Builders of small underwater vehicles need a ready-made waterproof servo actuator for manipulator arms, camera tilts and fins. They buy it from a parts supplier, bolt it to brackets they already use, and swap it whole. Fitting a bracket must never disturb its watertightness.

It works in sea water and often holds a load without moving. It may also be left stalled on deck, in still air at 45 °C, and must survive that. The vehicle gives fused power and a 500 to 2,500 µs position pulse through a three-core cable, 4.6 mm across. The driven arm is a fork: its front cheek is turned, and its rear cheek is only carried, on the same line.

We expect 400 a year, at a middle price. The maker is a small machine shop that also assembles electronics. It has no budget for casting or moulding tools, and cannot grind bores under 3 mm.

| Need | Target or limit |
|---|---|
| Depth | 300 m; proof pressure 4.5 MPa |
| Stall torque | 3.9 N m |
| Torque held for good, water to 30 °C | 1.3 N m |
| Payload on the arm | 4 kg, held for good 33 mm from the axis |
| Speed, unloaded | 320°/s |
| Travel | 270° |
| Supply | 10 to 28 V, 38 W |
| Width; height with cable entry | 45 mm; 90 mm |
| Mass | 600 g |
| Fork, between cheeks | 90.5 mm |
| Cheek threads, on a 27.3 mm circle | front four M4, rear four M3 |
| Top face, 21 mm above the axis | six M3, rows 20.6 mm apart, pitch 17.3 mm |
| Front face | six M3, columns 32 mm apart, 16.8 mm above, 23.2 and 37.8 mm below the axis |

## Design

**What the depth and the arm ask for**

300 m of water is 3.0 MPa. On a 10 mm shaft that is about 240 N inward (78 mm² × 3.0). On a rear closure with some 1,570 mm² inside its seal it is 4.7 kN. A 4 kg load at 100 mm makes 3.9 N m, the stall case; at 33 mm it makes 1.3 N m, the lasting case.

The front threads set the body. Columns 32 apart, with metal round them, give 40 mm of width; the rows give 63 mm of height. The fork leaves 75 mm of body between a horn 5.5 proud and an idler 10 proud.

**Layout**

| Choice | Taken | Alternative, and why it loses |
|---|---|---|
| Against pressure | dry, rigid case | Oil filling allows thin walls, but the brushes and position sensor run in oil, and a compensator needs room and care |
| Motor | below the output, parallel to it | In line behind the rear bearing (39.5 deep), a 22 mm motor reaches 61.5 of the 67 mm inside and takes the sensor's place |
| Reduction | four spur stages | A worm at 35% efficiency gives 18.7 mN m × 318 × 0.35 = 2.1 N m |
| Rear cheek | idler on a blind stub | A through shaft cancels the 240 N, but needs a second set of moving seals |
| Lid screws | separate from the bracket's | Shared screws save pieces, but changing a bracket slackens the lid |

**A cup with one set of moving seals**

The housing is a cup, open at the rear, so the shaft hole and the seat that centres the front bearing lie in one piece. Away from the screw holes, its thinnest side wall is 5 mm. Taken as a flat strip over the cavity's full 51 mm, held at both ends, it sees 3.0 × 51² / (2 × 5²) = 156 MPa, and 234 MPa at proof; 6061-T6 yields near 275.

Water presses the lid onto a ledge, so its six M2.5 screws only close the O-ring. They lie deep in the walls, outside the seal. A threaded sleeve in each hole's mouth takes the bracket, and a 2 mm key passes through it to the lid screw.

Two four-lobed rings, squeezed 13%, seal on the ground titanium shaft. In the cable gland, epoxy bears on a shoulder, so pressure cannot push it through.

**Torque from a 17 mm motor**

The motor gives 18.7 mN m at stall and 17,300 rpm free, at 8.4 V. The stages are 12:59, 14:58, 11:43 and 12:48, or 318:1. At an assumed 67% efficiency, 18.7 mN m × 318 × 0.67, less 0.07 for seal drag, is 3.9 N m. Free speed is 17,300 × 6 / 318 = 326°/s, about 320 with drag.

Three compound gears turn on two fixed, hardened pins. The last pinion carries 1.1 N m, or 367 N at its 3 mm pitch radius. Over 6 mm of face at module 0.5, with a form factor near 0.3, its teeth see about 400 MPa, so the slow stages are case-hardened.

The output wheel pushes its shaft sideways with about 350 N, of which the front bearing takes some 240 N; 4 kg hung on the horn alone, at its face, adds up to 65 N there. The 10 × 19 × 5 bearings have a static rating near 0.8 kN. The rear one also takes the water's thrust, which goes on through the motor frame and cradle to the lid.

A potentiometer on the shaft's end reads position. A peg on the output wheel stops it about 141° each way, 6° beyond the travel.

**Holding without cooking the motor**

Still air inside the case is a poor path for the motor's heat. The motor frame therefore runs on as a saddle, 19 mm long, with thermal paste round the can; its outside lies 0.05 mm from the housing wall. A current limiter holds a lasting stall to 4.9 W. With an estimated 9.7 K/W from winding to housing, 4.6 W raises the winding 45 °C, to about 75 °C in water at 30 °C. On deck at 45 °C the case itself warms by about 22 °C (5.5 W with the boards, at an estimated 4.1 K/W), and the winding comes to about 112 °C, against an assumed limit of 125 °C.

**Pieces at 400 a year**

No casting or moulding tool pays, so shapes suit cutters: open pockets, round corners and few set-ups.

| Pieces | Material | Process |
|---|---|---|
| Housing, lid | 6061-T6 | milled, hard anodised |
| Gear case, motor frame, cradle | 6061-T6 | milled |
| Horn | 6061-T6 | turned, milled, broached, anodised |
| Horn cap | 6061-T6 | turned, anodised |
| Idler disc | 6061-T6 | turned, tapped, hard anodised |
| Idler bush | acetal | turned, slit |
| Output shaft | titanium grade 2 | turned, milled, ground |
| Idler stub | titanium grade 2 | turned, knurled |
| Sleeve nuts, spacer | stainless 316 | turned |
| Motor pinion, first wheel | brass C360 | turned, hobbed |
| Other gears | 16MnCr5 | turned, hobbed, case-hardened |
| Two boards | FR4 | etched, placed |

Each compound gear is a pinion pressed into a wheel, because a hob needs room to run out. Motor, potentiometer, bearings, pins, seals, gland, plugs and screws are bought.

**Boards and leads**

The converter board steps 10 to 28 V down to 8.4 V and gives its heat to the lid through a pad. The control board drives the motor. A stacking header joins them. The cable crosses no moving joint, and a loop in its cores lets the converter board be plugged in behind the open housing.

**Assembly and service**

1. Fit bearing, pins, motor, gears and shaft to the motor frame; close the gear case and add the cradle. Push this core home in its housing and gauge how far the cradle ends below the lid's ledge. If that is under 0.02 mm, take the cradle off and skim its rear face until 0.05 mm is left. Then add potentiometer and control board.
2. Fit the shaft seals and slide this core in from the rear.
3. Screw in the potted gland, plug in and fit the converter board, then close the lid.
4. Press in the sleeves, centre the output, and fit horn and cap.
5. Pressure-test while moving.

The idler bush can be changed from outside. Shaft seals need the horn, lid, converter board, gland and core out.

**Check against the brief**

There is no brake: a loaded arm can sag when power is cut, and on deck it could come down on a hand. The 5.1 mm between motor and converter board leaves no room for one, so the instructions packed with each actuator require a loaded arm to be lowered onto a rest or propped before power is cut or anyone reaches under it.

| Target | Verdict |
|---|---|
| 300 m, 4.5 MPa proof | to be tested; 156 and 234 MPa estimated in the side wall |
| Stall 3.9 N m | to be tested; 3.9 calculated with a cold winding, no margin; a shortfall needs a stronger motor |
| 1.3 N m for good; 4 kg at 33 mm | to be tested; 1.3 estimated at 30 °C, no margin |
| 320°/s | to be tested; 326 before drag |
| 270° | met; stops at about ±141° |
| 10 to 28 V, 38 W | to be tested; the motor takes 8.4 × 4.1 = 34 W at stall |
| Deck stall at 45 °C | to be tested; about 112 °C |
| Pulse, 4.6 mm cable | gland takes 3 to 5 mm; reading the pulse is to be tested |
| Width 45, height 90 mm | met: 40 and 78.6 mm |
| Fork and thread patterns | met: 5.5 + 75 + 10 = 90.5 mm, all threads in place; the front sleeves' hold against a tightened M3 must be worked out |
| Bracket leaves sealing alone | met: front threads outside the seal, top ones blind over 2 mm of wall |
| Mass 600 g | met: about 500 g |
| Middle price | not costed; pieces and handwork must be priced before release |

Weak spots that stay open:

- The hardened pinions' 2.03 and 2.53 mm bores are too small to grind, so they need hand lapping, for which the shop has no set step; one must be written and proved first.
- Only 0.05 mm lies between core and lid. Tolerances could close it in about a quarter of units, so each core is gauged in its housing, and the cradle's rear face skimmed where the gap is short. This costs handwork, and core and housing must then stay together.
- The stainless lid screws sit in aluminium in wet holes, with grease to protect them. At the middle pair only about 2.3 mm of wall parts these holes from the dry room. The brass gland and titanium stub touch wet aluminium too. A sea-water soak must set the regreasing interval; if the wall pits, these parts need an insulating coating.
- The winding-to-can figure, 8 K/W, is assumed. At 12 K/W the deck stall would exceed the limit. It must be measured before release; if it is too high, another motor is needed, as less current would miss 1.3 N m.

design.py (build123d, millimetres) builds the pieces and their assembly, and ends with product, the parts list, where each made piece names the folder of its shop programs. Its other words: bodies: what moves as one, the first standing still; joins: how the copies of a body hold; joints: a tree, each at 0 in the pose drawn; couples: gears, screws, belts and cables; cables: drawn only; order: each copy with the way it comes from, and how far; show: about six seconds of the product at work; in_place: wound, tied or threaded where it sits; yearly: how many are made in a year; spec: the ratings, loads, sizes and flows of such a product; drives: what moves each axis; tools: tool points with their payload; tolerances: datums, sizes and fits that matter, by piece. Part 1 of 2:

FILE: design.py
"""Underwater servo actuator: 3.9 N m, 270 degrees, 10 to 28 V, 300 m of water."""

import math

from build123d import *


# Inside places are (u, v) as seen from the rear, from the output axis: u to the right, v up. Y is the depth behind the front face.

PITCH = {2: 0.4, 2.5: 0.45, 3: 0.5, 4: 0.7, 10: 1}
DRILL_POINT = 140
BREAK, SMALL_BREAK = 0.3, 0.2  # usual chamfers and lead-ins

# Housing
WIDTH, HEIGHT, LENGTH = 40, 63, 75
AXIS_Z = 42
TOP_V = HEIGHT - AXIS_Z
MIDDLE_V = HEIGHT / 2 - AXIS_Z
EDGE_R, FRONT_CHAMFER = 1, 0.4
MOUNT_U, MOUNT_Y, MOUNT_PITCH, MOUNT_MOUTH = 10.3, 11.6, 17.3, 0.4  # six blind M3 holes in the top
MOUNT_THREAD = 4.5
MOUNTS = [(s * MOUNT_U, MOUNT_Y + k * MOUNT_PITCH) for s in (-1, 1) for k in range(3)]
HORN_RECESS_D = 34.6
HORN_RECESS_DEEP = 2.6
CAVITY_R = 9
CAVITY_CORNERS = [(-1.5, -28), (1.5, -28), (6, 5), (-6, 5)]  # centres of its four round corners
FLOOR_Y = 11
FLOOR_POCKET_CORNERS, FLOOR_POCKET_R, FLOOR_POCKET_Y = [(-1.5, -28), (1.5, -28), (2.4, -21), (-2.4, -21)], 8.5, 5.6  # saves weight
SHAFT_HOLE_D = 10.2
SEAL_YS, SEAL_GROOVE_D, SEAL_GROOVE_W, SEAL_CORD = (3.3, 6), 13.1, 2, 1.78  # X-rings squeezed 13%, packed with silicone grease

# Rear lid
LID_RIM, LID_GAP, LID_T, LID_R = 1.1, 0.1, 8, 1.6
LID_Y = LENGTH - LID_T
LID_CORD, LID_GROOVE_OFFSET, LID_GROOVE_W, LID_GROOVE_DEEP = 1.5, 0.55, 2.1, 1.1  # face seal squeezed 27%
LID_POCKET_V, LID_POCKET_DEEP, LID_POCKET_R, LID_RIB_W = 7, 3.5, 2.2, 11  # the rib carries the idler's stub and the thermal pad

# Six holes in the walls, outside the seal: a lid screw lies deep in each, and a sleeve nut for the user's bracket in its mouth
TIE_U, TIE_EDGE, TIE_ROW = 16, 4.2, 40
TIES = [(s * TIE_U, v) for v in (TOP_V - TIE_EDGE, TOP_V - TIE_EDGE - TIE_ROW, TIE_EDGE - AXIS_Z) for s in (-1, 1)]
SLEEVE_D, SLEEVE_BORE = 5.4, 5.8
SLEEVE_L, SLEEVE_NOSE, SLEEVE_TIGHT = 8, 1, 0.08  # knurled between its nose and its tail, which stops on a shoulder
LID_SCREW_D, LID_SCREW_L, LID_SCREW_GRIP, LID_THREAD = 2.5, 30, 4.5, 5.3  # a 2 mm key reaches it through the sleeve nut
LID_SCREW_WAY_D, LID_SCREW_HOLE = 4.8, 2.9  # packed with anti-corrosion grease
LID_SCREW_Y = LID_Y + LID_SCREW_GRIP - LID_SCREW_L

# Cable gland, its spot face and the three screws round it
GLAND_Y, GLAND_D, GLAND_AF, GLAND_H = 58, 10, 13, 15.9  # M10 x 1 entry thread
GLAND_SEAT_D, GLAND_SEAT_DEEP = 17.5, 0.3
GLAND_Z = HEIGHT - GLAND_SEAT_DEEP
GLAND_HEX_H, GLAND_NUT_D, GLAND_NUT_Z, GLAND_NUT_HEX = 3.9, 12, 5.3, (8.3, 12.2)
GLAND_TURN, GLAND_NUT_TURN = 8, 38
GLAND_THREAD_L, GLAND_POCKET, GLAND_SEAL_D = 5, 8.2, 6.8
GLAND_BORE, GLAND_THROAT_D, GLAND_THROAT_L = 6, 3.8, 1.5
CABLE_D = 4.6
CORE_D, SENSOR_WIRE_D, CORE_CIRCLE_R, CORE_BEND = 1.2, 0.8, 1, 3.7
CORES = [(CORE_CIRCLE_R * math.cos(math.radians(a)), CORE_CIRCLE_R * math.sin(math.radians(a))) for a in (-30, 90, 210)]
TOP_SCREW_R = 12
TOP_SCREWS = [(TOP_SCREW_R * math.cos(math.radians(a)), GLAND_Y + TOP_SCREW_R * math.sin(math.radians(a))) for a in (30, 150, 270)]
TOP_SCREW_L, TOP_THREAD = 3, 3.6  # fixings for a cable guard; their holes are blind, with 2.4 of hull under them

# Horn
HORN_D, HORN_PROUD, HORN_TURN = 34, 5.5, -2
HORN_BASE = 2.2
HORN_T = HORN_PROUD + HORN_BASE
LOBE_W, NOTCH_FLOOR, NOTCH_R = 11.2, 10, 2.2
BOLT_CIRCLE, HORN_MOUTH = 27.3, 0.5  # four M4 in the horn, four M3 in the idler
CAP_D, CAP_GAP, CAP_RECESS_D, CAP_MOUTH = 17, 0.1, 6.4, 0.7
CAP_T, CAP_FLOOR, CAP_HOLE = 4.4, 1.2, 3.4

# Idler
IDLER_D, IDLER_PROUD, IDLER_GAP, IDLER_TURN = 34, 10, 0.5, 20
IDLER_T = IDLER_PROUD - IDLER_GAP
IDLER_MOUTH, IDLER_DIMPLE_R, IDLER_DIMPLE_DEEP = 0.5, 8, 0.2
IDLER_THREAD = 6
BUSH_BORE, BUSH_D, BUSH_L, BUSH_TIGHT, BUSH_PLAY = 10, 16, 4, 0.02, 0.15  # 0.1 of play is left when it is fitted and soaked
SKIRT_BORE, SKIRT_L, FINGERS, SKIRT_SLOT_W = 14.4, 4, 8, 2  # the bush's skirt, slit into fingers that snap into the disc
BARB, BARB_L, BARB_LAND, BARB_RAMP, BARB_PLAY = 0.3, 1.2, 0.3, 30, 0.1  # its back slopes 45 degrees: about 150 N on, 200 N off
BARB_TIP_D = BUSH_D + 2 * BARB - 2 * (BARB_L - BARB_LAND) * math.tan(math.radians(BARB_RAMP))
BARB_GROOVE_W = BARB_L + BARB
IDLER_ROOM_DEEP = BUSH_L + SKIRT_L - IDLER_GAP
STUB_D, STUB_L, STUB_TIGHT, STUB_THREAD = 8, 4.8, 0.06, 6.1  # the shank is knurled
STUB_JOURNAL, STUB_REAM_DEEP, STUB_DRILL_DEEP = BUSH_L + 0.2, 5.2, 5.8
WASHER_BORE, WASHER_D, WASHER_T, IDLER_SCREW_L = 4.3, 12, 1, 6  # ISO 7093 M4; it comes off to change the bush

# Output shaft and its two 6800 ball bearings
BEARING_BORE, BEARING_D, BEARING_W, BEARING_RING_D, BEARING_RELIEF_D = 10, 19, 5, 12.9, 16.6
BEARING_SEAT_D = BEARING_D - 0.01  # M7, in the gear case and the motor frame
FRONT_BEARING_Y, REAR_BEARING_Y = 9, 34.5
PILOT_FLOOR_Y = FRONT_BEARING_Y - 0.05  # the housing's seat is a little deeper than the bearing stands out of the core
SPLINE_D, SPLINE_L, FLUTES, FLUTE_D = 8.6, 3.1, 12, 1.6  # round flutes for the horn's ribs, loaded to 40 MPa at stall
RIB_TIGHT, SPLINE_BORE = 0.02, 8.7  # the centre screw draws the ribs in without play; M4 screws jack the horn off
SPLINE_PILOT_D = SPLINE_D - FLUTE_D - RIB_TIGHT
HEXAGON, HEXAGON_PLAY = 10.2, 0.08  # retaining compound fills the play, so that it adds no backlash
BEARING_PLAY, END_FLOAT = 0.01, 0.1  # the inner rings slide on, so that the seal track is not scored
COLLAR_D, SPACER_D, SPACER_BORE, SHAFT_THREAD = 11.5, 12, 10.1, 8
POT_SHAFT_D, POT_FLAT, POT_FLAT_Y = 4, 1.5, 40  # D-shaft 4 x 3.5
SHAFT_Y, COLLAR_Y, JOURNAL_END_Y, SHAFT_END_Y = HORN_BASE - SPLINE_L, 16.5, 39.3, 44.3
SEAL_LEAD = (0.35, 1)  # the cone that opens the seals starts at 9.3, inside their fitted bore of 9.5
BROACH_R = 0.5

# Gear train, 318 : 1, packed with lithium grease. Each stage: module, teeth of the pinion, teeth of the wheel, shift (pinion plus, wheel minus)
STAGES = {1: (0.3, 12, 59, 0.4), 2: (0.3, 14, 58, 0.5), 3: (0.4, 11, 43, 0.4), 4: (0.5, 12, 48, 0.4)}
PRESSURE_ANGLE, BACKLASH = 20, 0.02
CENTRES = {n: m * (pinion + wheel) / 2 for n, (m, pinion, wheel, _) in STAGES.items()}
RATIOS = {n: wheel / pinion for n, (_, pinion, wheel, _) in STAGES.items()}
UPPER_PIN_V = -CENTRES[4]  # carries the first and the third compound gear
LOWER_PIN_V = UPPER_PIN_V - CENTRES[3]  # carries the second
MOTOR_V = UPPER_PIN_V - CENTRES[1]
WHEELS = {1: (31.7, 2), 2: (26.4, 2), 3: (22.9, 3), 4: (16.4, 6)}  # Y of the front face, face width
PINIONS = {1: (31.6, 2.6), 2: (26, 8), 3: (22.5, 6.2), 4: (16.1, 9.8)}  # Y of the front face, length with its spigot
SPIGOTS = {2: 3.6, 3: 3.5, 4: 5}  # each pinion is pressed into the wheel of the stage before
SPIGOT_TIGHT = {2: 0.012, 3: 0.012, 4: 0.015}  # at its loosest each fit holds the stall torque, at its tightest hub and spigot stay elastic
BORE_BREAK, HUB_L = 0.2, 0.2  # a plain hub keeps each pinion's teeth off what it runs against
UPPER_PIN_D, UPPER_PIN_L, LOWER_PIN_D, LOWER_PIN_L, PIN_PLAY = 2.5, 26, 2, 12, 0.03  # the bores are too small to grind: they are reamed, and lapped by hand after hardening, with room for what pressing closes them by
UPPER_PIN_Y, LOWER_PIN_Y, PIN_END_ROOM = 12.6, 18.6, 0.2  # each is pressed to a shoulder in the frame, and trapped by one in the case
PIN_VENT_L, DOWEL_VENT_L = 2.5, 0.7  # the pilot hole beyond the shoulder
PIN_DS = {2: UPPER_PIN_D, 3: LOWER_PIN_D, 4: UPPER_PIN_D}
PEG_D, PEG_R, PEG_H, PEG_ROOT_R, PEG_SLOT_W, PEG_SWING = 2.8, 7.7, 1.7, 0.5, 3.2, 140  # hard stop just beyond the travel
TRAVEL = 270

# Gear case, motor frame and cradle, which slide into the cavity as one core and lie between its floor and the lid
FRAME_PLAY, CASE_PLAY, CRADLE_PLAY = 0.05, 0.15, 0.25  # only the frame and the front bearing locate the core
CORE_FLOAT = 0.05
WEB_Y = FRONT_BEARING_Y + BEARING_W  # the front bearing's shoulder
PEG_FLOOR_Y, WEB_RELIEF_Y = 14.5, 14.6  # the peg's slot leaves that shoulder whole
GEAR_ROOM_Y, WHEEL_ROOM_Y, DECK_Y = 16, 22.4, 28.8
OUTPUT_ROOM_R, PINION_ROOM_R, WHEEL_ROOM_R, WEB_HOLE_R = 12.7, 4.3, 9.2, 6.3
FIRST_ROOM_R, FIRST_ROOM_Y, PINION_WELL_Y, BEARING_WAY_D = 9.2, 34.1, 31.3, 19.6
MOTOR_Y, FRAME_REAR_Y, FRAME_HOLE_D = 36.5, 41, 8
M2_HOLE, M2_HEAD_ROOM, M2_HEAD_NOTCH, M2_THREAD = 2.2, 4.2, 4.4, 4.6
CASE_SCREW_Y, MOTOR_SCREW_Y, LOWER_SCREW_THREAD = 15, 33.5, 5
CASE_STEP_V, CASE_STEP_Y = -20.5, 17
UPPER_SCREWS = [(s * 10.5, 10.3) for s in (-1, 1)]
LOWER_SCREWS = [(s * 9.65, CASE_STEP_V) for s in (-1, 1)]
DOWELS = [(s * 10.7, -11) for s in (-1, 1)]
DOWEL_D, DOWEL_L, SLIP = 2, 6, 0.02
CRADLE_V, CRADLE_SLOT_W = 7.7, 10.4
CRADLE_L = LID_Y - FRAME_REAR_Y - CORE_FLOAT

# Motor and potentiometer
MOTOR_D, MOTOR_L, MOTOR_BOSS_D, MOTOR_BOSS_H, MOTOR_SHAFT_D, MOTOR_SHAFT_L = 17, 22, 6, 1, 2, 4.9
MOTOR_SCREW_U, MOTOR_KNURL = 6, 0.04
SADDLE_D, SADDLE_L, SADDLE_V = MOTOR_D + 0.1, 19, -21  # the can lies in thermal paste in the frame's saddle, which takes its heat to the housing's wall
OUTLET_U, OUTLET_W, OUTLET_L, OUTLET_H, LEAD_PITCH = -2.5, 4, 2.4, 0.6, 2  # its insulated leads leave the end cap sideways
MOTOR_SCREWS = [(s * MOTOR_SCREW_U, MOTOR_V) for s in (-1, 1)]
POT_W, POT_T, POT_ROTOR_D, POT_EAR_U, POT_EAR_W, POT_EAR_T, POT_LUG_L = 13, 3.5, 6, 11.5, 4, 1, 2
POT_SCREWS = [(s * POT_EAR_U, 0) for s in (-1, 1)]

# Boards, standoffs and plugs
BOARD_T, BOARD_INSET, BOARD_TOP_V, CONTROL_LOW_V, BOARD_R = 1.6, 0.5, 7.3, -14.5, 1.5
STANDOFFS = [(s * u, v) for u, v in ((10.9, 4.5), (9.3, -10.7)) for s in (-1, 1)]
SHORT_STANDOFF, LONG_STANDOFF = (6, 4), (15, 5)  # hexagon, stud
CONTROL_Y = FRAME_REAR_Y + SHORT_STANDOFF[0]
CONVERTER_Y = CONTROL_Y + BOARD_T + LONG_STANDOFF[0]
LINK, LINK_PITCH, LINK_HOLE, LINK_SOCKET_H = (9.6, -3), 2.54, 1, 8.5  # 2 x 3 stacking header
MOTOR_SOCKET, SENSOR_SOCKET, SUPPLY_SOCKET = (-1, 2.4), (3.4, -10.8), (0, 2.4)
POWER_PLUG, SENSOR_PLUG = (2, 7.6, 2, 4.2, 1.5), (1, 4.3, 2.9, 4.3, 2)  # pitch, depth, height, origin to mouth, plug's overhang
PLUG_GRIPS, PLUG_TIGHT = {POWER_PLUG: 4.2, SENSOR_PLUG: 3}, 0.03  # how far a plug enters its socket, and how it grips
PAD_W, PAD_T, PAD_V = 12, 2.5, -20  # thermal pad behind the regulator, squeezed to 1.8 by under 10 N

UP, DOWN = (Align.CENTER, Align.CENTER, Align.MIN), (Align.CENTER, Align.CENTER, Align.MAX)


# Shared sketches and features

def facing_down(z):
    """A face that looks toward -z, at height z; u and v keep their sense for symmetric patterns."""
    return Plane(origin=(0, 0, z), x_dir=(-1, 0, 0), z_dir=(0, 0, -1))


def rounded_outline(corners, radius):
    with BuildSketch() as outline:
        Polygon(*corners, align=None)
        offset(amount=radius)
    return outline.sketch


def cavity_outline(grow=0):
    return rounded_outline(CAVITY_CORNERS, CAVITY_R + grow)


def cavity_band(grow, low, high, corner=0):
    """The cavity's outline between two heights."""
    with BuildSketch() as band:
        add(cavity_outline(grow))
        with Locations((0, (low + high) / 2)):
            Rectangle(WIDTH, high - low, mode=Mode.INTERSECT)
        if corner:
            fillet([p for p in band.vertices() if min(abs(p.Y - low), abs(p.Y - high)) < 0.01], corner)
    return band.sketch


def body_outline(inset, corner):
    with BuildSketch() as outline:
        with Locations((0, MIDDLE_V)):
            RectangleRounded(WIDTH - 2 * inset, HEIGHT - 2 * inset, corner)
    return outline.sketch


def lid_pocket():
    """A U round the lid's rib."""
    with BuildSketch() as pocket:
        add(cavity_band(-BOARD_INSET, -AXIS_Z, LID_POCKET_V))
        with Locations((0, PAD_V - PAD_W / 2)):
            RectangleRounded(LID_RIB_W, HEIGHT, 1, align=(Align.CENTER, Align.MIN), mode=Mode.SUBTRACT)
        fillet(pocket.vertices().group_by(Axis.Y)[-1], LID_POCKET_R)
    return pocket.sketch


def turned(*profile):
    """A solid of revolution about z from (radius, z) corners."""
    with BuildPart() as solid:
        with BuildSketch(Plane.XZ):
            Polygon(*profile, align=None)
        revolve(axis=Axis.Z)
    return solid.part


def hole(*steps, mouth=0, point=False):
    """The room of a stepped hole that goes down from z = 0; each step is (diameter, depth)."""
    first, (last_d, last_depth) = steps[0][0] / 2, steps[-1]
    profile, top = [(0, 0), *([(first + mouth, 0)] if mouth else [])], mouth
    for d, depth in steps:
        profile += [(d / 2, -top), (d / 2, -depth)]
        top = depth
    return turned(*profile, (0, -last_depth - point * last_d / 2 / math.tan(math.radians(DRILL_POINT / 2))))


def tap_drill_depth(d, thread):
    return thread + 1.5 * PITCH[d] + 0.1


def tapped_hole(d, thread, mouth=0):
    return hole((d, thread), (d - PITCH[d], tap_drill_depth(d, thread)), mouth=mouth, point=True)


def tip_radius(module, teeth, shift):
    return module * (teeth / 2 + 1 + shift)


def gear_of(stage, wheel):
    """Module, teeth and shift."""
    module, pinion_teeth, wheel_teeth, shift = STAGES[stage]
    return (module, wheel_teeth, -shift) if wheel else (module, pinion_teeth, shift)


def spur_outline(module, teeth, shift):
    """Involute teeth, the first on +x."""
    alpha = math.radians(PRESSURE_ANGLE)
    base, tip = module * teeth / 2 * math.cos(alpha), tip_radius(module, teeth, shift)
    root = tip - 2.25 * module
    half = (math.pi / 2 + 2 * shift * math.tan(alpha) - BACKLASH / module) / teeth + math.tan(alpha) - alpha
    start = max(base, root)
    flank = [(r, half - math.tan(math.acos(base / r)) + math.acos(base / r)) for r in (start, start + 0.4 * (tip - start), tip)]
    polar = lambda r, a: (r * math.cos(a), r * math.sin(a))
    with BuildSketch() as outline:
        with BuildLine():
            for k in range(teeth):
                middle, step, foot = 2 * math.pi * k / teeth, 2 * math.pi / teeth, flank[0][1]
                for side in (-1, 1):
                    ThreePointArc(*(polar(r, middle + side * a) for r, a in flank))
                    if root < base:
                        Line(polar(root, middle + side * foot), polar(base, middle + side * foot))
                Line(polar(tip, middle - flank[-1][1]), polar(tip, middle + flank[-1][1]))
                Line(polar(root, middle + foot), polar(root, middle + step - foot))
        make_face()
    return outline.sketch


def lobes_outline(reach):
    """The horn's cross, its arms on the diagonals."""
    with BuildSketch() as cross:
        for angle in (45, -45):
            Rectangle(2 * reach, LOBE_W, rotation=angle)
        Rectangle(2 * NOTCH_FLOOR, 2 * NOTCH_FLOOR)
        fillet([p for p in cross.vertices() if math.hypot(p.X, p.Y) < 1.1 * NOTCH_FLOOR], NOTCH_R)
    return cross.sketch


def flute_places():
    return [(SPLINE_D / 2 * math.cos(2 * math.pi * k / FLUTES), SPLINE_D / 2 * math.sin(2 * math.pi * k / FLUTES)) for k in range(FLUTES)]


def spline_outline(d, flute_d):
    with BuildSketch() as spline:
        Circle(d / 2)
        with Locations(*flute_places()):
            Circle(flute_d / 2, mode=Mode.SUBTRACT)
    return spline.sketch


def vent_d(pin_d):
    return round(0.8 * pin_d, 1)


def pin_hole(d, depth, vent, mouth=SMALL_BREAK):
    """Reamed down to a shoulder, on which the pin's end stops."""
    return hole((d, depth), (vent_d(d), depth + vent), mouth=mouth, point=True)


def peg_slot():
    with BuildSketch() as slot:
        with BuildLine():
            track = CenterArc((0, 0), PEG_R, 90 - PEG_SWING, 2 * PEG_SWING)
        SlotArc(track, PEG_SLOT_W)
    return slot.sketch


def link_pins(u=0, v=0):
    return [(u + (column - 0.5) * LINK_PITCH, v + (1 - row) * LINK_PITCH) for row in range(3) for column in range(2)]


# The case

def make_housing():
    """A one-piece cup, open at the rear; z is the depth behind the front face."""
    top = Plane(origin=(0, TOP_V, 0), x_dir=(-1, 0, 0), z_dir=(0, 1, 0))
    wall = TOP_V - CRADLE_V
    with BuildPart() as housing:
        extrude(body_outline(0, EDGE_R), LENGTH)
        chamfer(housing.edges().group_by(Axis.Z)[0], FRONT_CHAMFER)
        extrude(Pos(Z=LENGTH) * body_outline(LID_RIM, LID_R), -LID_T, mode=Mode.SUBTRACT)
        extrude(Pos(Z=LID_Y) * cavity_outline(), FLOOR_Y - LID_Y, mode=Mode.SUBTRACT)
        extrude(Pos(Z=FLOOR_Y) * rounded_outline(FLOOR_POCKET_CORNERS, FLOOR_POCKET_R), FLOOR_POCKET_Y - FLOOR_Y, mode=Mode.SUBTRACT)
        chamfer(housing.edges().group_by(Axis.Z)[-1], BREAK)
        chamfer(housing.faces().filter_by(Plane.XY).filter_by_position(Axis.Z, LID_Y - 0.1, LID_Y + 0.1)[0].inner_wires()[0].edges(), BREAK)
        with Locations((0, 0, FLOOR_Y)):  # half of the front bearing, which so pilots the core
            seat = FLOOR_Y - PILOT_FLOOR_Y
            add(hole((BEARING_D, seat), (BEARING_RELIEF_D, seat + BREAK), mouth=BREAK), mode=Mode.SUBTRACT)
        with Locations((0, 0, PILOT_FLOOR_Y - BREAK), facing_down(HORN_RECESS_DEEP)):  # chamfered at both ends, for the seals and the shaft
            add(hole((SHAFT_HOLE_D, PILOT_FLOOR_Y - BREAK - HORN_RECESS_DEEP), mouth=SMALL_BREAK), mode=Mode.SUBTRACT)
        with Locations(*[(0, 0, y) for y in SEAL_YS]):
            Cylinder(SEAL_GROOVE_D / 2, SEAL_GROOVE_W, align=UP, mode=Mode.SUBTRACT)
        with Locations(facing_down(0)):
            add(hole((HORN_RECESS_D, HORN_RECESS_DEEP), mouth=BREAK / 2), mode=Mode.SUBTRACT)
            with Locations(*TIES):
                add(hole((SLEEVE_BORE, SLEEVE_L), (LID_SCREW_WAY_D, LID_SCREW_Y), (LID_SCREW_HOLE, LID_Y), mouth=BREAK), mode=Mode.SUBTRACT)
        with Locations(top):
            with Locations(*MOUNTS):
                add(tapped_hole(3, MOUNT_THREAD, mouth=MOUNT_MOUTH), mode=Mode.SUBTRACT)
            with Locations(*TOP_SCREWS):
                add(tapped_hole(2, TOP_THREAD), mode=Mode.SUBTRACT)
            with Locations((0, GLAND_Y)):
                add(hole((GLAND_SEAT_D, GLAND_SEAT_DEEP), (GLAND_D, wall), mouth=SMALL_BREAK), mode=Mode.SUBTRACT)
    return housing.part


def make_lid():
    """Sits on the housing's ledge, where the water presses it home; z = 0 is its inner face."""
    with BuildPart() as lid:
        extrude(body_outline(LID_RIM + LID_GAP, LID_R), LID_T)
        chamfer(lid.edges().group_by(Axis.Z)[0] + lid.edges().group_by(Axis.Z)[-1], BREAK)
        with BuildSketch():
            add(cavity_outline(LID_GROOVE_OFFSET + LID_GROOVE_W))
            add(cavity_outline(LID_GROOVE_OFFSET), mode=Mode.SUBTRACT)
        extrude(amount=LID_GROOVE_DEEP, mode=Mode.SUBTRACT)
        extrude(lid_pocket(), LID_POCKET_DEEP, mode=Mode.SUBTRACT)
        with Locations(facing_down(0)):
            with Locations(*TIES):
                add(tapped_hole(LID_SCREW_D, LID_THREAD), mode=Mode.SUBTRACT)
        with Locations((0, 0, LID_T)):
            add(hole((STUB_D, STUB_REAM_DEEP), (STUB_D - 0.2, STUB_DRILL_DEEP), mouth=BREAK), mode=Mode.SUBTRACT)
    return lid.part


def make_sleeve_nut():
    """An M3 insert for the user's bracket; it has no part in holding the lid. z = 0 is its nose."""
    nose, body = SLEEVE_D / 2, (SLEEVE_BORE + SLEEVE_TIGHT) / 2
    with BuildPart() as sleeve:
        add(turned(
            (0, 0), (nose - BREAK, 0), (nose, BREAK), (nose, SLEEVE_NOSE), (body, SLEEVE_NOSE + BREAK),
            (body, SLEEVE_L - SLEEVE_NOSE), (nose, SLEEVE_L), (0, SLEEVE_L)))
        with Locations(facing_down(0), (0, 0, SLEEVE_L)):
            add(hole((3, SLEEVE_L), mouth=BREAK), mode=Mode.SUBTRACT)
    return sleeve.part


# Horn and idler

def make_horn():
    """z = 0 is the back of its base."""
    with BuildPart() as horn:
        Cylinder(HORN_D / 2, HORN_T, align=UP)
        with BuildSketch(Plane.XY.offset(HORN_BASE)):
            Circle(HORN_D)
            add(lobes_outline(HORN_D / 2 + 2), mode=Mode.SUBTRACT)
        extrude(amount=HORN_PROUD, mode=Mode.SUBTRACT)
        chamfer(horn.faces().sort_by(Axis.Z)[-1].edges(), BREAK)
        with BuildSketch(Plane.XZ):  # chamfer on the base's rim, in the notches
            Polygon((HORN_D / 2 - BREAK, HORN_BASE), (HORN_D / 2 + BREAK, HORN_BASE), (HORN_D / 2 + BREAK, HORN_BASE - 2 * BREAK), align=None)
        rim = revolve(axis=Axis.Z, mode=Mode.PRIVATE)
        add(rim - extrude(lobes_outline(HORN_D / 2 + 2), HORN_T, mode=Mode.PRIVATE), mode=Mode.SUBTRACT)
        with Locations((0, 0, HORN_T)):
            add(hole((CAP_D + 2 * CAP_GAP, CAP_T), mouth=BREAK / 2), mode=Mode.SUBTRACT)
            with PolarLocations(BOLT_CIRCLE / 2, 4, start_angle=45):
                add(hole((4, HORN_T), mouth=HORN_MOUTH), mode=Mode.SUBTRACT)
        extrude(spline_outline(SPLINE_BORE, FLUTE_D + RIB_TIGHT), HORN_T, mode=Mode.SUBTRACT)
        with Locations(facing_down(0)):  # lead-in of the ribs
            add(hole((SPLINE_PILOT_D - 0.2, 1), mouth=BREAK + 0.1), mode=Mode.SUBTRACT)
    return horn.part


def make_horn_cap():
    """The thick washer with which the centre screw clamps the horn on the shaft's shoulder."""
    with BuildPart() as cap:
        Cylinder(CAP_D / 2, CAP_T, align=UP)
        chamfer(cap.edges().filter_by(GeomType.CIRCLE), BREAK / 2)
        with Locations((0, 0, CAP_T)):
            add(hole((CAP_RECESS_D, CAP_T - CAP_FLOOR), (CAP_HOLE, CAP_T), mouth=CAP_MOUTH), mode=Mode.SUBTRACT)
    return cap.part


def make_idler_disc():
    """z = 0 is the face toward the lid."""
    with BuildPart() as disc:
        Cylinder(IDLER_D / 2, IDLER_T, align=UP)
        chamfer(disc.edges().filter_by(GeomType.CIRCLE), FRONT_CHAMFER)
        with Locations(facing_down(0)):
            add(hole((BUSH_D, IDLER_ROOM_DEEP), mouth=BREAK), mode=Mode.SUBTRACT)
        with Locations((0, 0, IDLER_ROOM_DEEP)):  # groove for the barb
            Cylinder(BUSH_D / 2 + BARB + BARB_PLAY, BARB_GROOVE_W, align=DOWN, mode=Mode.SUBTRACT)
        with Locations((0, 0, IDLER_T - IDLER_DIMPLE_DEEP)):
            Sphere(IDLER_DIMPLE_R, align=UP, mode=Mode.SUBTRACT)
        with Locations((0, 0, IDLER_T)):
            with PolarLocations(BOLT_CIRCLE / 2, 4):
                add(tapped_hole(3, IDLER_THREAD, mouth=IDLER_MOUTH), mode=Mode.SUBTRACT)
    return disc.part


def make_idler_bush():
    """z = 0 is the face that runs on the lid."""
    end, seat, barb = BUSH_L + SKIRT_L, (BUSH_D + BUSH_TIGHT) / 2, BUSH_D / 2 + BARB
    with BuildPart() as bush:
        add(turned((0, 0), (seat, 0), (seat, end - BARB_GROOVE_W), (barb, end - BARB_L), (barb, end - BARB_L + BARB_LAND), (BARB_TIP_D / 2, end), (0, end)))
        with Locations((0, 0, end)):
            add(hole((SKIRT_BORE, SKIRT_L), (BUSH_BORE, end)), mode=Mode.SUBTRACT)
            with PolarLocations(BUSH_D / 2, FINGERS):
                Box(2 * SKIRT_SLOT_W, SKIRT_SLOT_W, SKIRT_L, align=DOWN, mode=Mode.SUBTRACT)
        chamfer(bush.edges().group_by(Axis.Z)[0], BREAK)
    return bush.part


def make_idler_stub():
    """Pressed into the lid up to z = 0; a screw and a washer keep the bush on."""
    with BuildPart() as stub:
        Cylinder((STUB_D + STUB_TIGHT) / 2, STUB_L, align=DOWN)
        Cylinder((BUSH_BORE - BUSH_PLAY) / 2, STUB_JOURNAL, align=UP)
        chamfer(stub.edges().group_by(Axis.Z)[0] + stub.edges().group_by(Axis.Z)[-1], BREAK)
        with Locations((0, 0, STUB_JOURNAL)):
            add(tapped_hole(4, STUB_THREAD, mouth=SMALL_BREAK), mode=Mode.SUBTRACT)
    return stub.part


# Output shaft and gears

def make_output_shaft():
    """z is the depth behind the housing's front face."""
    wheel_y, wheel_w = WHEELS[4]
    track, collar, tip, stub = (BEARING_BORE - BEARING_PLAY) / 2, COLLAR_D / 2, SPLINE_D / 2, POT_SHAFT_D / 2
    with BuildPart() as shaft:
        add(turned(
            (0, SHAFT_Y), (tip - BREAK, SHAFT_Y), (tip, SHAFT_Y + BREAK), (tip, HORN_BASE), (track - SEAL_LEAD[0], HORN_BASE), (track, HORN_BASE + SEAL_LEAD[1]),
            (track, COLLAR_Y), (collar - BREAK, COLLAR_Y), (collar, COLLAR_Y + BREAK), (collar, REAR_BEARING_Y), (track, REAR_BEARING_Y),
            (track, JOURNAL_END_Y - BREAK), (track - BREAK, JOURNAL_END_Y), (stub, JOURNAL_END_Y), (stub, SHAFT_END_Y - BREAK), (stub - BREAK, SHAFT_END_Y), (0, SHAFT_END_Y)))
        with Locations(facing_down(SHAFT_Y)):  # spline for the horn
            with Locations(*flute_places()):
                add(hole((FLUTE_D, SPLINE_L), mouth=SMALL_BREAK), mode=Mode.SUBTRACT)
        with BuildSketch(Plane.XY.offset(wheel_y)):  # hexagon for the output wheel
            Circle(COLLAR_D)
            RegularPolygon((HEXAGON - HEXAGON_PLAY) / 2, 6, major_radius=False, mode=Mode.SUBTRACT)
        extrude(amount=wheel_w, mode=Mode.SUBTRACT)
        with Locations((0, POT_FLAT, POT_FLAT_Y)):  # flat for the potentiometer
            Box(POT_SHAFT_D, POT_SHAFT_D, SHAFT_END_Y, align=(Align.CENTER, Align.MIN, Align.MIN), mode=Mode.SUBTRACT)
        with Locations(facing_down(SHAFT_Y)):
            add(tapped_hole(3, SHAFT_THREAD, mouth=SMALL_BREAK), mode=Mode.SUBTRACT)
    return shaft.part


def make_spacer():
    with BuildPart() as spacer:
        Cylinder(SPACER_D / 2, WHEELS[4][0] - FRONT_BEARING_Y - BEARING_W - END_FLOAT, align=UP)
        Hole(SPACER_BORE / 2)
    return spacer.part


def make_output_wheel():
    with BuildPart() as wheel:
        extrude(spur_outline(*gear_of(4, wheel=True)), WHEELS[4][1])
        with BuildSketch() as bore:
            RegularPolygon(HEXAGON / 2, 6, major_radius=False)
            fillet(bore.vertices(), BROACH_R)
        extrude(amount=WHEELS[4][1], mode=Mode.SUBTRACT)
        with Locations((0, PEG_R)):
            Cylinder(PEG_D / 2, PEG_H, align=DOWN)
        fillet([e for e in wheel.edges().filter_by(GeomType.CIRCLE) if e.is_closed and e.center().Z > -0.1], PEG_ROOT_R)
    return wheel.part


def plain_gear(gear, width, bore):
    with BuildPart() as part:
        extrude(spur_outline(*gear), width)
        Hole(bore / 2)
        chamfer([e for e in part.edges().filter_by(GeomType.CIRCLE) if e.is_closed], BORE_BREAK)
    return part.part


def spigot_pinion(stage):
    """Hub and teeth in front, and behind them the spigot that is pressed into the wheel of the stage before."""
    front, length = PINIONS[stage]
    with BuildPart() as pinion:
        Cylinder((SPIGOTS[stage] + SPIGOT_TIGHT[stage]) / 2, length, align=UP)
        chamfer(pinion.edges().group_by(Axis.Z)[-1], BREAK / 2)
        extrude(Pos(Z=HUB_L) * spur_outline(*gear_of(stage, wheel=False)), WHEELS[stage - 1][0] - front - HUB_L)
        Hole((PIN_DS[stage] + PIN_PLAY) / 2)
    return pinion.part


def make_motor_pinion():
    return plain_gear(gear_of(1, wheel=False), PINIONS[1][1], MOTOR_SHAFT_D)


def make_first_wheel():
    return plain_gear(gear_of(1, wheel=True), WHEELS[1][1], SPIGOTS[2])


def make_second_wheel():
    return plain_gear(gear_of(2, wheel=True), WHEELS[2][1], SPIGOTS[3])


def make_third_wheel():
    return plain_gear(gear_of(3, wheel=True), WHEELS[3][1], SPIGOTS[4])


def make_second_pinion():
    return spigot_pinion(2)


def make_third_pinion():
    return spigot_pinion(3)


def make_fourth_pinion():
    return spigot_pinion(4)


# The core's frame

def gear_room(deep):
    """The gear case's pocket at its deep or at its shallow level."""
    with BuildSketch() as room:
        Circle(OUTPUT_ROOM_R)
        with Locations(*([(0, UPPER_PIN_V)] if deep else [(0, UPPER_PIN_V), (0, LOWER_PIN_V)])):
            Circle(PINION_ROOM_R if deep else WHEEL_ROOM_R)
    return room.sketch


def head_notch(u, v):
    """Room for a case screw's head, open away from the output axis."""
    with BuildSketch() as notch:
        SlotCenterPoint((1.2 * u, 1.2 * v), (u, v), M2_HEAD_NOTCH)
    return notch.sketch


def case_step():
    """The gear case is cut back below its upper pin, round the heads of the lower screws."""
    with BuildSketch() as step:
        with Locations((0, CASE_STEP_V)):
            Rectangle(WIDTH, AXIS_Z + CASE_STEP_V, align=(Align.CENTER, Align.MAX))
        for u, v in LOWER_SCREWS:
            SlotCenterPoint((1.4 * u, v), (u, v), M2_HEAD_NOTCH)
    return step.sketch


def make_gear_case():
    """z = 0 lies on the cavity's floor."""
    height = DECK_Y - FLOOR_Y
    with BuildPart() as case:
        extrude(cavity_outline(-CASE_PLAY), height)
        chamfer(case.edges().group_by(Axis.Z)[0], BREAK)
        extrude(Pos(Z=GEAR_ROOM_Y - FLOOR_Y) * gear_room(deep=True), height, mode=Mode.SUBTRACT)
        extrude(Pos(Z=WHEEL_ROOM_Y - FLOOR_Y) * gear_room(deep=False), height, mode=Mode.SUBTRACT)
        extrude(Pos(Z=PEG_FLOOR_Y - FLOOR_Y) * peg_slot(), GEAR_ROOM_Y - PEG_FLOOR_Y, mode=Mode.SUBTRACT)
        extrude(case_step(), CASE_STEP_Y - FLOOR_Y, mode=Mode.SUBTRACT)
        for u, v in UPPER_SCREWS:
            extrude(head_notch(u, v), CASE_SCREW_Y - FLOOR_Y, mode=Mode.SUBTRACT)
        with Locations(facing_down(0)):
            add(hole((BEARING_SEAT_D, WEB_Y - FLOOR_Y), (BEARING_RELIEF_D, WEB_RELIEF_Y - FLOOR_Y), (2 * WEB_HOLE_R, height), mouth=BREAK), mode=Mode.SUBTRACT)
        for v, d, floor, end in ((UPPER_PIN_V, UPPER_PIN_D, GEAR_ROOM_Y, UPPER_PIN_Y), (LOWER_PIN_V, LOWER_PIN_D, WHEEL_ROOM_Y, LOWER_PIN_Y)):
            with Locations((0, v, floor - FLOOR_Y)):
                add(pin_hole(d + SLIP, floor - end + PIN_END_ROOM, PIN_VENT_L, BREAK), mode=Mode.SUBTRACT)
        with Locations(*UPPER_SCREWS, *LOWER_SCREWS):
            Hole(M2_HOLE / 2)
        with Locations(*[(u, v, height) for u, v in DOWELS]):
            add(pin_hole(DOWEL_D + SLIP, DOWEL_L / 2 + PIN_END_ROOM, DOWEL_VENT_L, BREAK), mode=Mode.SUBTRACT)
    return case.part


def make_motor_frame():
    """z = 0 is the deck on which the gear case stands. Its saddle fills the room between the motor's can and the cavity's wall."""
    height, motor_face, seat = FRAME_REAR_Y - DECK_Y, MOTOR_Y - DECK_Y, REAR_BEARING_Y - DECK_Y
    with BuildPart() as frame:
        extrude(cavity_outline(-FRAME_PLAY), height)
        extrude(cavity_band(-FRAME_PLAY, -AXIS_Z, SADDLE_V), motor_face + SADDLE_L)
        chamfer(frame.edges().group_by(Axis.Z)[0], BREAK)
        with Locations(facing_down(0)):
            add(hole((BEARING_WAY_D, seat), (FRAME_HOLE_D, height)), mode=Mode.SUBTRACT)
            with Locations((0, 0, -seat)):
                add(hole((BEARING_SEAT_D, BEARING_W), (BEARING_RELIEF_D, BEARING_W + BREAK), mouth=BREAK), mode=Mode.SUBTRACT)
            with Locations((0, UPPER_PIN_V)):
                add(hole((2 * FIRST_ROOM_R, FIRST_ROOM_Y - DECK_Y)), mode=Mode.SUBTRACT)
            with Locations((0, UPPER_PIN_V, DECK_Y - FIRST_ROOM_Y)):
                add(pin_hole(UPPER_PIN_D, UPPER_PIN_Y + UPPER_PIN_L - FIRST_ROOM_Y, PIN_VENT_L), mode=Mode.SUBTRACT)
            with Locations((0, LOWER_PIN_V)):
                add(pin_hole(LOWER_PIN_D, LOWER_PIN_Y + LOWER_PIN_L - DECK_Y, PIN_VENT_L), mode=Mode.SUBTRACT)
            with Locations(*MOTOR_SCREWS):
                add(hole((M2_HEAD_ROOM, MOTOR_SCREW_Y - DECK_Y), (M2_HOLE, motor_face)), mode=Mode.SUBTRACT)
            with Locations(*DOWELS):
                add(pin_hole(DOWEL_D, DOWEL_L / 2, DOWEL_VENT_L), mode=Mode.SUBTRACT)
            with Locations(*LOWER_SCREWS):
                add(tapped_hole(2, LOWER_SCREW_THREAD), mode=Mode.SUBTRACT)
        with Locations((0, MOTOR_V, motor_face + SADDLE_L)):
            add(hole((SADDLE_D, SADDLE_L), mouth=BREAK), mode=Mode.SUBTRACT)
        with Locations((0, MOTOR_V, motor_face)):  # pilots the motor's boss and houses its pinion
            add(hole((MOTOR_BOSS_D, MOTOR_Y - PINION_WELL_Y)), mode=Mode.SUBTRACT)
        with Locations(*UPPER_SCREWS):
            Hole(M2_HOLE / 2)
        with Locations(*[(u, v, height) for u, v in STANDOFFS + POT_SCREWS]):
            add(tapped_hole(2, M2_THREAD), mode=Mode.SUBTRACT)
    return frame.part


def cable_way():
    """The cradle's slot under the gland, open to the rear."""
    with BuildSketch() as way:
        SlotCenterPoint((0, LID_Y), (0, GLAND_Y), CRADLE_SLOT_W)
    return way.sketch


def make_cradle():
    """Lies under the top wall, and passes the water's thrust on the shaft from the motor frame to the lid."""
    underside = Plane(origin=(0, CRADLE_V, -FRAME_REAR_Y), x_dir=(1, 0, 0), z_dir=(0, -1, 0))
    with BuildPart() as cradle:
        extrude(cavity_band(-CRADLE_PLAY, CRADLE_V, TOP_V), CRADLE_L)
        with BuildSketch(underside):
            add(cable_way())
        extrude(amount=CRADLE_V - TOP_V, mode=Mode.SUBTRACT)
        with Locations(facing_down(0)):
            with Locations(*UPPER_SCREWS):
                add(tapped_hole(2, M2_THREAD), mode=Mode.SUBTRACT)
    return cradle.part


def board_outline(low):
    return cavity_band(-BOARD_INSET, low, BOARD_TOP_V, BOARD_R)


def bare_board(low, link_u):
    with BuildPart() as board:
        extrude(board_outline(low), BOARD_T)
        with Locations(*STANDOFFS):
            Hole(M2_HOLE / 2)
        with Locations(*link_pins(link_u, LINK[1])):
            Hole(LINK_HOLE / 2)
    return board.part


def make_control_board():
    """Its top side faces the rear."""
    return bare_board(CONTROL_LOW_V, LINK[0])


def make_converter_board():
    """Its top side faces the front."""
    return bare_board(-AXIS_Z, -LINK[0])


# Bought parts

def shank(d, length):
    return turned((0, 0), (d / 2, 0), (d / 2, 0.12 * d - length), (0.38 * d, -length), (0, -length))


def make_cap_screw(d, length):
    head_d, key = {2: (3.8, 1.5), 2.5: (4.5, 2), 3: (5.5, 2.5)}[d]
    with BuildPart() as screw:
        Cylinder(head_d / 2, d, align=UP)
        chamfer(screw.edges().group_by(Axis.Z)[-1], 0.08 * d)
        add(shank(d, length))
        with BuildSketch(Plane.XY.offset(d)):
            RegularPolygon(key / 2, 6, major_radius=False, rotation=30)
        extrude(amount=-0.55 * d, mode=Mode.SUBTRACT)
    return screw.part


def make_pan_screw(length):
    """M2, cross recess."""
    head_d, head_h = 4, 1.6
    with BuildPart() as screw:
        Cylinder(head_d / 2, head_h, align=UP)
        fillet(screw.edges().group_by(Axis.Z)[-1], 0.55 * head_h)
        add(shank(2, length))
        with BuildSketch(Plane.XY.offset(head_h)):
            for angle in (0, 90):
                Rectangle(2.1, 0.5, rotation=angle)
        extrude(amount=-0.55 * head_h, mode=Mode.SUBTRACT)
    return screw.part


def make_pin(d, length):
    with BuildPart() as pin:
        Cylinder(d / 2, length, align=UP)
        chamfer(pin.edges().filter_by(GeomType.CIRCLE), 0.05 * d)
    return pin.part

def make_button_screw(length):
    """M4, hexagon socket."""
    head_d, head_h, key = 7.6, 2.2, 2.5
    with BuildPart() as screw:
        with BuildSketch(Plane.XZ):
            with BuildLine():
                Polyline((0.2 * head_d, head_h), (0, head_h), (0, 0), (head_d / 2, 0), (head_d / 2, 0.15 * head_h))
                RadiusArc((head_d / 2, 0.15 * head_h), (0.2 * head_d, head_h), -0.6 * head_d)
            make_face()
        revolve(axis=Axis.Z)
        add(shank(4, length))
        with BuildSketch(Plane.XY.offset(head_h)):
            RegularPolygon(key / 2, 6, major_radius=False)
        extrude(amount=-0.6 * head_h, mode=Mode.SUBTRACT)
    return screw.part


def make_idler_washer():
    with BuildPart() as washer:
        Cylinder(WASHER_D / 2, WASHER_T, align=UP)
        Hole(WASHER_BORE / 2)
    return washer.part


def make_standoff(length, stud):
    with BuildPart() as standoff:
        with BuildSketch():
            RegularPolygon(2, 6, major_radius=False, rotation=30)
        extrude(amount=length)
        add(shank(2, stud))
        with Locations((0, 0, length)):
            Cylinder(2 / 2, M2_THREAD, align=DOWN, mode=Mode.SUBTRACT)
    return standoff.part


def make_bearing_ring(bore, outside):
    with BuildPart() as ring:
        Cylinder(outside / 2, BEARING_W, align=UP)
        Hole(bore / 2)
        chamfer([e for e in ring.edges().filter_by(GeomType.CIRCLE) if round(2 * e.radius, 1) in (BEARING_BORE, BEARING_D)], BREAK)
    return ring.part


def make_o_ring(bore, cord):
    with BuildPart() as ring:
        Torus((bore + cord) / 2, cord / 2)
    return ring.part


def make_lid_seal():
    """An O-ring, stretched 2% round the inner wall of the lid's groove."""
    path = cavity_outline(LID_GROOVE_OFFSET + LID_CORD / 2).wire()
    with BuildPart() as ring:
        with BuildSketch(Plane(path @ 0, z_dir=path % 0)):
            Circle(LID_CORD / 2)
        sweep(path=path)
    return ring.part


def make_shaft_seal():
    """A ring with four lobes."""
    lobe = 0.22 * SEAL_CORD
    with BuildPart() as ring:
        with BuildSketch(Plane.XZ):
            with Locations(((BEARING_BORE + SEAL_GROOVE_D) / 4, 0)):
                Rectangle(0.76 * SEAL_CORD, 0.76 * SEAL_CORD)
                with GridLocations(SEAL_CORD - 2 * lobe, SEAL_CORD - 2 * lobe, 2, 2):
                    Circle(lobe)
        revolve(axis=Axis.Z)
    return ring.part


def gland_hexagon(low, high):
    corner = GLAND_AF / math.sqrt(3)
    with BuildPart() as hexagon:
        add(turned((0, low), (corner - 0.8, low), (corner + 0.1, low + 0.4), (corner + 0.1, high - 0.6), (corner - 1.1, high), (0, high)))
        with BuildSketch(Plane.XY.offset(low)):
            RegularPolygon(GLAND_AF / 2, 6, major_radius=False)
        extrude(amount=high - low, mode=Mode.INTERSECT)
    return hexagon.part


def make_gland_body():
    """Under the sleeve its bore is a potting cup, whose throat is narrower than the cable's jacket."""
    neck_top = GLAND_NUT_HEX[1] - 1
    length = neck_top + GLAND_THREAD_L
    with BuildPart() as body:
        add(gland_hexagon(0, GLAND_HEX_H))
        with BuildSketch(Plane.XZ):  # groove of the O-ring under the hexagon
            with Locations((GLAND_D / 2, 0)):
                Rectangle(1.35, 0.75, align=Align.MIN)
        revolve(axis=Axis.Z, mode=Mode.SUBTRACT)
        with Locations((0, 0, -GLAND_THREAD_L)):
            Cylinder(GLAND_D / 2, length, align=UP)
        with Locations((0, 0, neck_top)):
            add(hole((GLAND_POCKET, neck_top - GLAND_NUT_Z), (GLAND_BORE, length - GLAND_THROAT_L), (GLAND_THROAT_D, length)), mode=Mode.SUBTRACT)
    return body.part


def make_gland_nut():
    with BuildPart() as nut:
        with Locations((0, 0, GLAND_NUT_Z)):
            Cylinder(GLAND_NUT_D / 2, GLAND_H - GLAND_NUT_Z, align=UP)
        fillet(nut.edges().group_by(Axis.Z)[-1], 2.4)
        chamfer(nut.edges().group_by(Axis.Z)[0], 0.5)
        add(gland_hexagon(*GLAND_NUT_HEX))
        add(turned(
            (0, GLAND_NUT_Z), (GLAND_D / 2, GLAND_NUT_Z), (GLAND_D / 2, GLAND_NUT_HEX[1]), (GLAND_POCKET / 2, GLAND_NUT_HEX[1]),
            (GLAND_BORE / 2, GLAND_H - 1), (GLAND_BORE / 2, GLAND_H), (0, GLAND_H)), mode=Mode.SUBTRACT)
    return nut.part


def make_gland_claw():
    bend, tip = GLAND_NUT_HEX[1], GLAND_H - 1
    with BuildPart() as claw:
        add(turned(
            (GLAND_SEAL_D / 2, GLAND_NUT_Z), (GLAND_POCKET / 2, GLAND_NUT_Z), (GLAND_POCKET / 2, bend), (GLAND_BORE / 2, tip),
            (GLAND_BORE / 2 - 0.4, tip), (GLAND_SEAL_D / 2, bend)))
        with BuildSketch(Plane.XY.offset(bend - 2)):
            with PolarLocations(GLAND_SEAL_D / 2, 8):
                Rectangle(3, 0.4)
        extrude(amount=GLAND_H, mode=Mode.SUBTRACT)
    return claw.part


def make_gland_sleeve():
    tip = GLAND_H - 1
    return turned((CABLE_D / 2, GLAND_NUT_Z), (GLAND_SEAL_D / 2, GLAND_NUT_Z), (GLAND_SEAL_D / 2, GLAND_NUT_HEX[1]), (GLAND_BORE / 2 - 0.4, tip), (CABLE_D / 2, tip))


def make_potting():
    """Epoxy from the sleeve down, which the water presses on the cup's shoulder. It grips the jacket, closes its end at z = 0,
    and below that seals on a bared, tinned length of each core."""
    with BuildPart() as potting:
        with Locations((0, 0, GLAND_NUT_Z)):
            length = GLAND_NUT_Z + GLAND_THREAD_L
            Cylinder(GLAND_BORE / 2 - 0.02, length - GLAND_THROAT_L, align=DOWN)
            Cylinder(GLAND_THROAT_D / 2 - 0.02, length, align=DOWN)
            Cylinder(CABLE_D / 2, GLAND_NUT_Z, align=DOWN, mode=Mode.SUBTRACT)
        with Locations(*CORES):
            Hole(CORE_D / 2)
    return potting.part


def make_motor():
    """The front face lies on z = 0, the shaft points to +z."""
    with BuildPart() as motor:
        Cylinder(MOTOR_D / 2, MOTOR_L, align=DOWN)
        chamfer(motor.edges().filter_by(GeomType.CIRCLE), BREAK)
        Cylinder(MOTOR_BOSS_D / 2 - 0.01, MOTOR_BOSS_H, align=UP)
        with Locations((0, 0, MOTOR_BOSS_H)):
            Cylinder(MOTOR_SHAFT_D / 2 + 0.03, MOTOR_L, align=DOWN, mode=Mode.SUBTRACT)
        with GridLocations(2 * MOTOR_SCREW_U, 0, 2, 1):
            Cylinder(2 / 2, 3.8, align=DOWN, mode=Mode.SUBTRACT)
        with Locations((-OUTLET_U, MOTOR_D / 2 + OUTLET_H, -MOTOR_L)):
            Box(OUTLET_W, OUTLET_W, OUTLET_L, align=(Align.CENTER, Align.MAX, Align.MIN))
    return motor.part


def make_motor_shaft():
    with BuildPart() as shaft:
        with Locations((0, 0, MOTOR_SHAFT_L)):
            Cylinder(MOTOR_SHAFT_D / 2, MOTOR_SHAFT_L + MOTOR_L - MOTOR_BOSS_H - 0.1, align=DOWN)
            Cylinder((MOTOR_SHAFT_D + MOTOR_KNURL) / 2, PINIONS[1][1], align=DOWN)
    return shaft.part


def make_potentiometer():
    with BuildPart() as pot:
        with BuildSketch():
            RectangleRounded(POT_W, POT_W, 1.5)
        extrude(amount=POT_T)
        with BuildSketch():
            SlotCenterToCenter(2 * POT_EAR_U, POT_EAR_W)
        extrude(amount=POT_EAR_T)
        Cylinder(FRAME_HOLE_D / 2 - 0.03, 0.8, align=DOWN)
        with Locations((0, -POT_W / 2, POT_T / 2)):
            with GridLocations(2.5, 0, 3, 1):
                Box(1, POT_LUG_L, 0.3, align=(Align.CENTER, Align.MAX, Align.CENTER))
        Hole(POT_ROTOR_D / 2)
        with Locations(*POT_SCREWS):
            Hole(M2_HOLE / 2)
    return pot.part


def make_potentiometer_rotor():
    with BuildPart() as rotor:
        Cylinder(POT_ROTOR_D / 2 - 0.03, POT_T, align=UP)
        with BuildSketch():
            Circle(POT_SHAFT_D / 2)
            with Locations((0, POT_FLAT)):
                Rectangle(POT_SHAFT_D, POT_SHAFT_D, align=(Align.CENTER, Align.MIN), mode=Mode.SUBTRACT)
        extrude(amount=POT_T, mode=Mode.SUBTRACT)
    return rotor.part


def plug_section(ways, size, gap):
    """A plug across its length, with its key on top."""
    pitch, _, height, _, _ = size
    with BuildSketch() as section:
        with Locations((0, height / 2)):
            Rectangle(pitch * (ways + 1) + 2 * gap, height - 0.7 + 2 * gap)
        with Locations((0, height - 0.35)):
            Rectangle(pitch + 2 * gap, 0.7)
    return section.sketch


def make_socket(ways, size):
    """Lies on the board, its mouth toward -y."""
    pitch, depth, height, mouth, _ = size
    with BuildPart() as socket:
        with Locations((0, -mouth)):
            Box(pitch * (ways + 2), depth, height, align=(Align.CENTER, Align.MIN, Align.MIN))
        extrude(Plane.XZ.offset(mouth) * plug_section(ways, size, -PLUG_TIGHT / 2), -PLUG_GRIPS[size], mode=Mode.SUBTRACT)
    return socket.part


def make_plug(ways, size):
    """As it sits in its socket."""
    _, _, _, mouth, overhang = size
    with BuildPart() as plug:
        extrude(Plane.XZ.offset(mouth + overhang) * plug_section(ways, size, 0), -PLUG_GRIPS[size] - overhang)
    return plug.part


def link_strip(height, pin_length):
    """A 2 x 3 strip whose tails pass through the board below z = 0."""
    with BuildPart() as strip:
        Box(2 * LINK_PITCH, 3 * LINK_PITCH, height, align=UP)
        with Locations(*[(u, v, -BOARD_T - 1) for u, v in link_pins()]):
            Box(0.64, 0.64, BOARD_T + 1 + pin_length, align=UP)
    return strip.part


def make_link_header():
    height = LONG_STANDOFF[0] - LINK_SOCKET_H
    return link_strip(height, height + 5.5)


def make_link_socket():
    with BuildPart() as socket:
        add(link_strip(LINK_SOCKET_H, 0))
        with Locations(*[(u, v, LINK_SOCKET_H) for u, v in link_pins()]):
            Box(0.66, 0.66, 6.5, align=DOWN, mode=Mode.SUBTRACT)
    return socket.part


def make_thermal_pad():
    with BuildPart() as pad:
        Box(PAD_W, PAD_W, PAD_T, align=UP)
    return pad.part


# Placing

def point(u, v, y):
    return [-u, y, AXIS_Z + v]


def rearward(y, u=0, v=0, turn=0):
    """The piece's z points to the rear, its y up; turn is about the rearward axis."""
    return Location(Plane(origin=point(u, v, y), x_dir=(-1, 0, 0), z_dir=(0, 1, 0))) * Rot(Z=turn)


def forward(y, u=0, v=0, turn=0):
    return rearward(y, u, v, turn) * Rot(Y=180)


def upright(y, u, v):
    """A sensor socket or plug that stands on the board, its mouth to the rear."""
    return rearward(y, u, v - SENSOR_PLUG[2] / 2) * Rot(X=-90)


def on_gland(rise=0, turn=0):
    return Location((0, GLAND_Y, GLAND_Z + rise), (0, 0, turn))


def gap_toward(stage, angle):
    """The turn that points a gap of the stage's pinion that way."""
    return angle + 180 / STAGES[stage][1]


if __name__ == "__main__":
    sleeve_nut, lid_screw, shaft_seal = make_sleeve_nut(), make_cap_screw(LID_SCREW_D, LID_SCREW_L), make_shaft_seal()
    inner_ring, outer_ring = make_bearing_ring(BEARING_BORE, BEARING_RING_D), make_bearing_ring(BEARING_RING_D + 0.5, BEARING_D)
    top_screw, small_screw, motor_screw = make_pan_screw(TOP_SCREW_L), make_pan_screw(5), make_cap_screw(2, 6)
    long_screw, short_screw, dowel = make_cap_screw(2, 30), make_cap_screw(2, 16), make_pin(DOWEL_D, DOWEL_L)
    short_standoff, long_standoff = make_standoff(*SHORT_STANDOFF), make_standoff(*LONG_STANDOFF)
    control_top = CONTROL_Y + BOARD_T
    assembly = Compound(children=[
        rearward(0) * make_housing(),  # Housing-1
        rearward(LID_Y) * make_lid(),  # Lid-1
        rearward(LID_Y + LID_GROOVE_DEEP / 2) * make_lid_seal(),  # Lid seal-1
        *[rearward(0, u, v) * sleeve_nut for u, v in TIES],  # Sleeve nut
        *[forward(LID_SCREW_Y, u, v) * lid_screw for u, v in TIES],  # Lid screw
        *[rearward(y + SEAL_GROOVE_W / 2) * shaft_seal for y in SEAL_YS],  # Shaft seal
        forward(HORN_BASE, turn=HORN_TURN) * make_horn(),  # Horn-1
        forward(CAP_T - HORN_PROUD) * make_horn_cap(),  # Horn cap-1
        forward(CAP_T - HORN_PROUD - CAP_FLOOR) * make_cap_screw(3, 8),  # Horn screw-1
        rearward(LENGTH) * make_idler_stub(),  # Idler stub-1
        rearward(LENGTH) * make_idler_bush(),  # Idler bush-1
        rearward(LENGTH + STUB_JOURNAL) * make_idler_washer(),  # Idler washer-1
        rearward(LENGTH + STUB_JOURNAL + WASHER_T) * make_button_screw(IDLER_SCREW_L),  # Idler screw-1
        rearward(LENGTH + IDLER_GAP, turn=IDLER_TURN) * make_idler_disc(),  # Idler disc-1
        rearward(0, turn=HORN_TURN) * make_output_shaft(),  # Output shaft-1
        rearward(FRONT_BEARING_Y + BEARING_W) * make_spacer(),  # Spacer-1
        *[rearward(y) * inner_ring for y in (FRONT_BEARING_Y, REAR_BEARING_Y)],  # Bearing inner ring
        *[rearward(y) * outer_ring for y in (FRONT_BEARING_Y, REAR_BEARING_Y)],  # Bearing outer ring
        rearward(WHEELS[4][0], turn=HORN_TURN) * make_output_wheel(),  # Output wheel-1
        rearward(PINIONS[4][0], 0, UPPER_PIN_V, gap_toward(4, 90) - RATIOS[4] * HORN_TURN) * make_fourth_pinion(),  # Fourth pinion-1
        rearward(WHEELS[3][0], 0, UPPER_PIN_V, -90) * make_third_wheel(),  # Third wheel-1
        rearward(PINIONS[3][0], 0, LOWER_PIN_V, gap_toward(3, 90)) * make_third_pinion(),  # Third pinion-1
        rearward(WHEELS[2][0], 0, LOWER_PIN_V, 90) * make_second_wheel(),  # Second wheel-1
        rearward(PINIONS[2][0], 0, UPPER_PIN_V, gap_toward(2, -90)) * make_second_pinion(),  # Second pinion-1
        rearward(WHEELS[1][0], 0, UPPER_PIN_V, -90) * make_first_wheel(),  # First wheel-1
        rearward(PINIONS[1][0], 0, MOTOR_V, gap_toward(1, 90)) * make_motor_pinion(),  # Motor pinion-1
        rearward(UPPER_PIN_Y, 0, UPPER_PIN_V) * make_pin(UPPER_PIN_D, UPPER_PIN_L),  # Upper gear pin-1
        rearward(LOWER_PIN_Y, 0, LOWER_PIN_V) * make_pin(LOWER_PIN_D, LOWER_PIN_L),  # Lower gear pin-1
        rearward(FLOOR_Y) * make_gear_case(),  # Gear case-1
        rearward(DECK_Y) * make_motor_frame(),  # Motor frame-1
        rearward(FRAME_REAR_Y) * make_cradle(),  # Cradle-1
        *[rearward(DECK_Y - DOWEL_L / 2, u, v) * dowel for u, v in DOWELS],  # Dowel
        *[forward(CASE_SCREW_Y, u, v) * long_screw for u, v in UPPER_SCREWS],  # Long case screw
        *[forward(CASE_STEP_Y, u, v) * short_screw for u, v in LOWER_SCREWS],  # Short case screw
        forward(MOTOR_Y, 0, MOTOR_V) * make_motor(),  # Motor-1
        forward(MOTOR_Y, 0, MOTOR_V) * make_motor_shaft(),  # Motor shaft-1
        *[forward(MOTOR_SCREW_Y, u, v) * motor_screw for u, v in MOTOR_SCREWS],  # Motor screw
        rearward(FRAME_REAR_Y) * make_potentiometer(),  # Potentiometer-1
        rearward(FRAME_REAR_Y, turn=HORN_TURN) * make_potentiometer_rotor(),  # Potentiometer rotor-1
        *[rearward(FRAME_REAR_Y + POT_EAR_T, u, v) * small_screw for u, v in POT_SCREWS],  # Small screw
        *[rearward(FRAME_REAR_Y, u, v, 30) * short_standoff for u, v in STANDOFFS],  # Short standoff
        rearward(CONTROL_Y) * make_control_board(),  # Control board-1
        rearward(control_top, *MOTOR_SOCKET) * make_socket(2, POWER_PLUG),  # Motor socket-1
        rearward(control_top, *MOTOR_SOCKET) * make_plug(2, POWER_PLUG),  # Motor plug-1
        upright(control_top, *SENSOR_SOCKET) * make_socket(3, SENSOR_PLUG),  # Sensor socket-1
        upright(control_top, *SENSOR_SOCKET) * make_plug(3, SENSOR_PLUG),  # Sensor plug-1
        rearward(control_top, *LINK) * make_link_header(),  # Link header-1
        *[rearward(control_top, u, v) * long_standoff for u, v in STANDOFFS],  # Long standoff
        forward(CONVERTER_Y + BOARD_T) * make_converter_board(),  # Converter board-1
        forward(CONVERTER_Y, *LINK) * make_link_socket(),  # Link socket-1
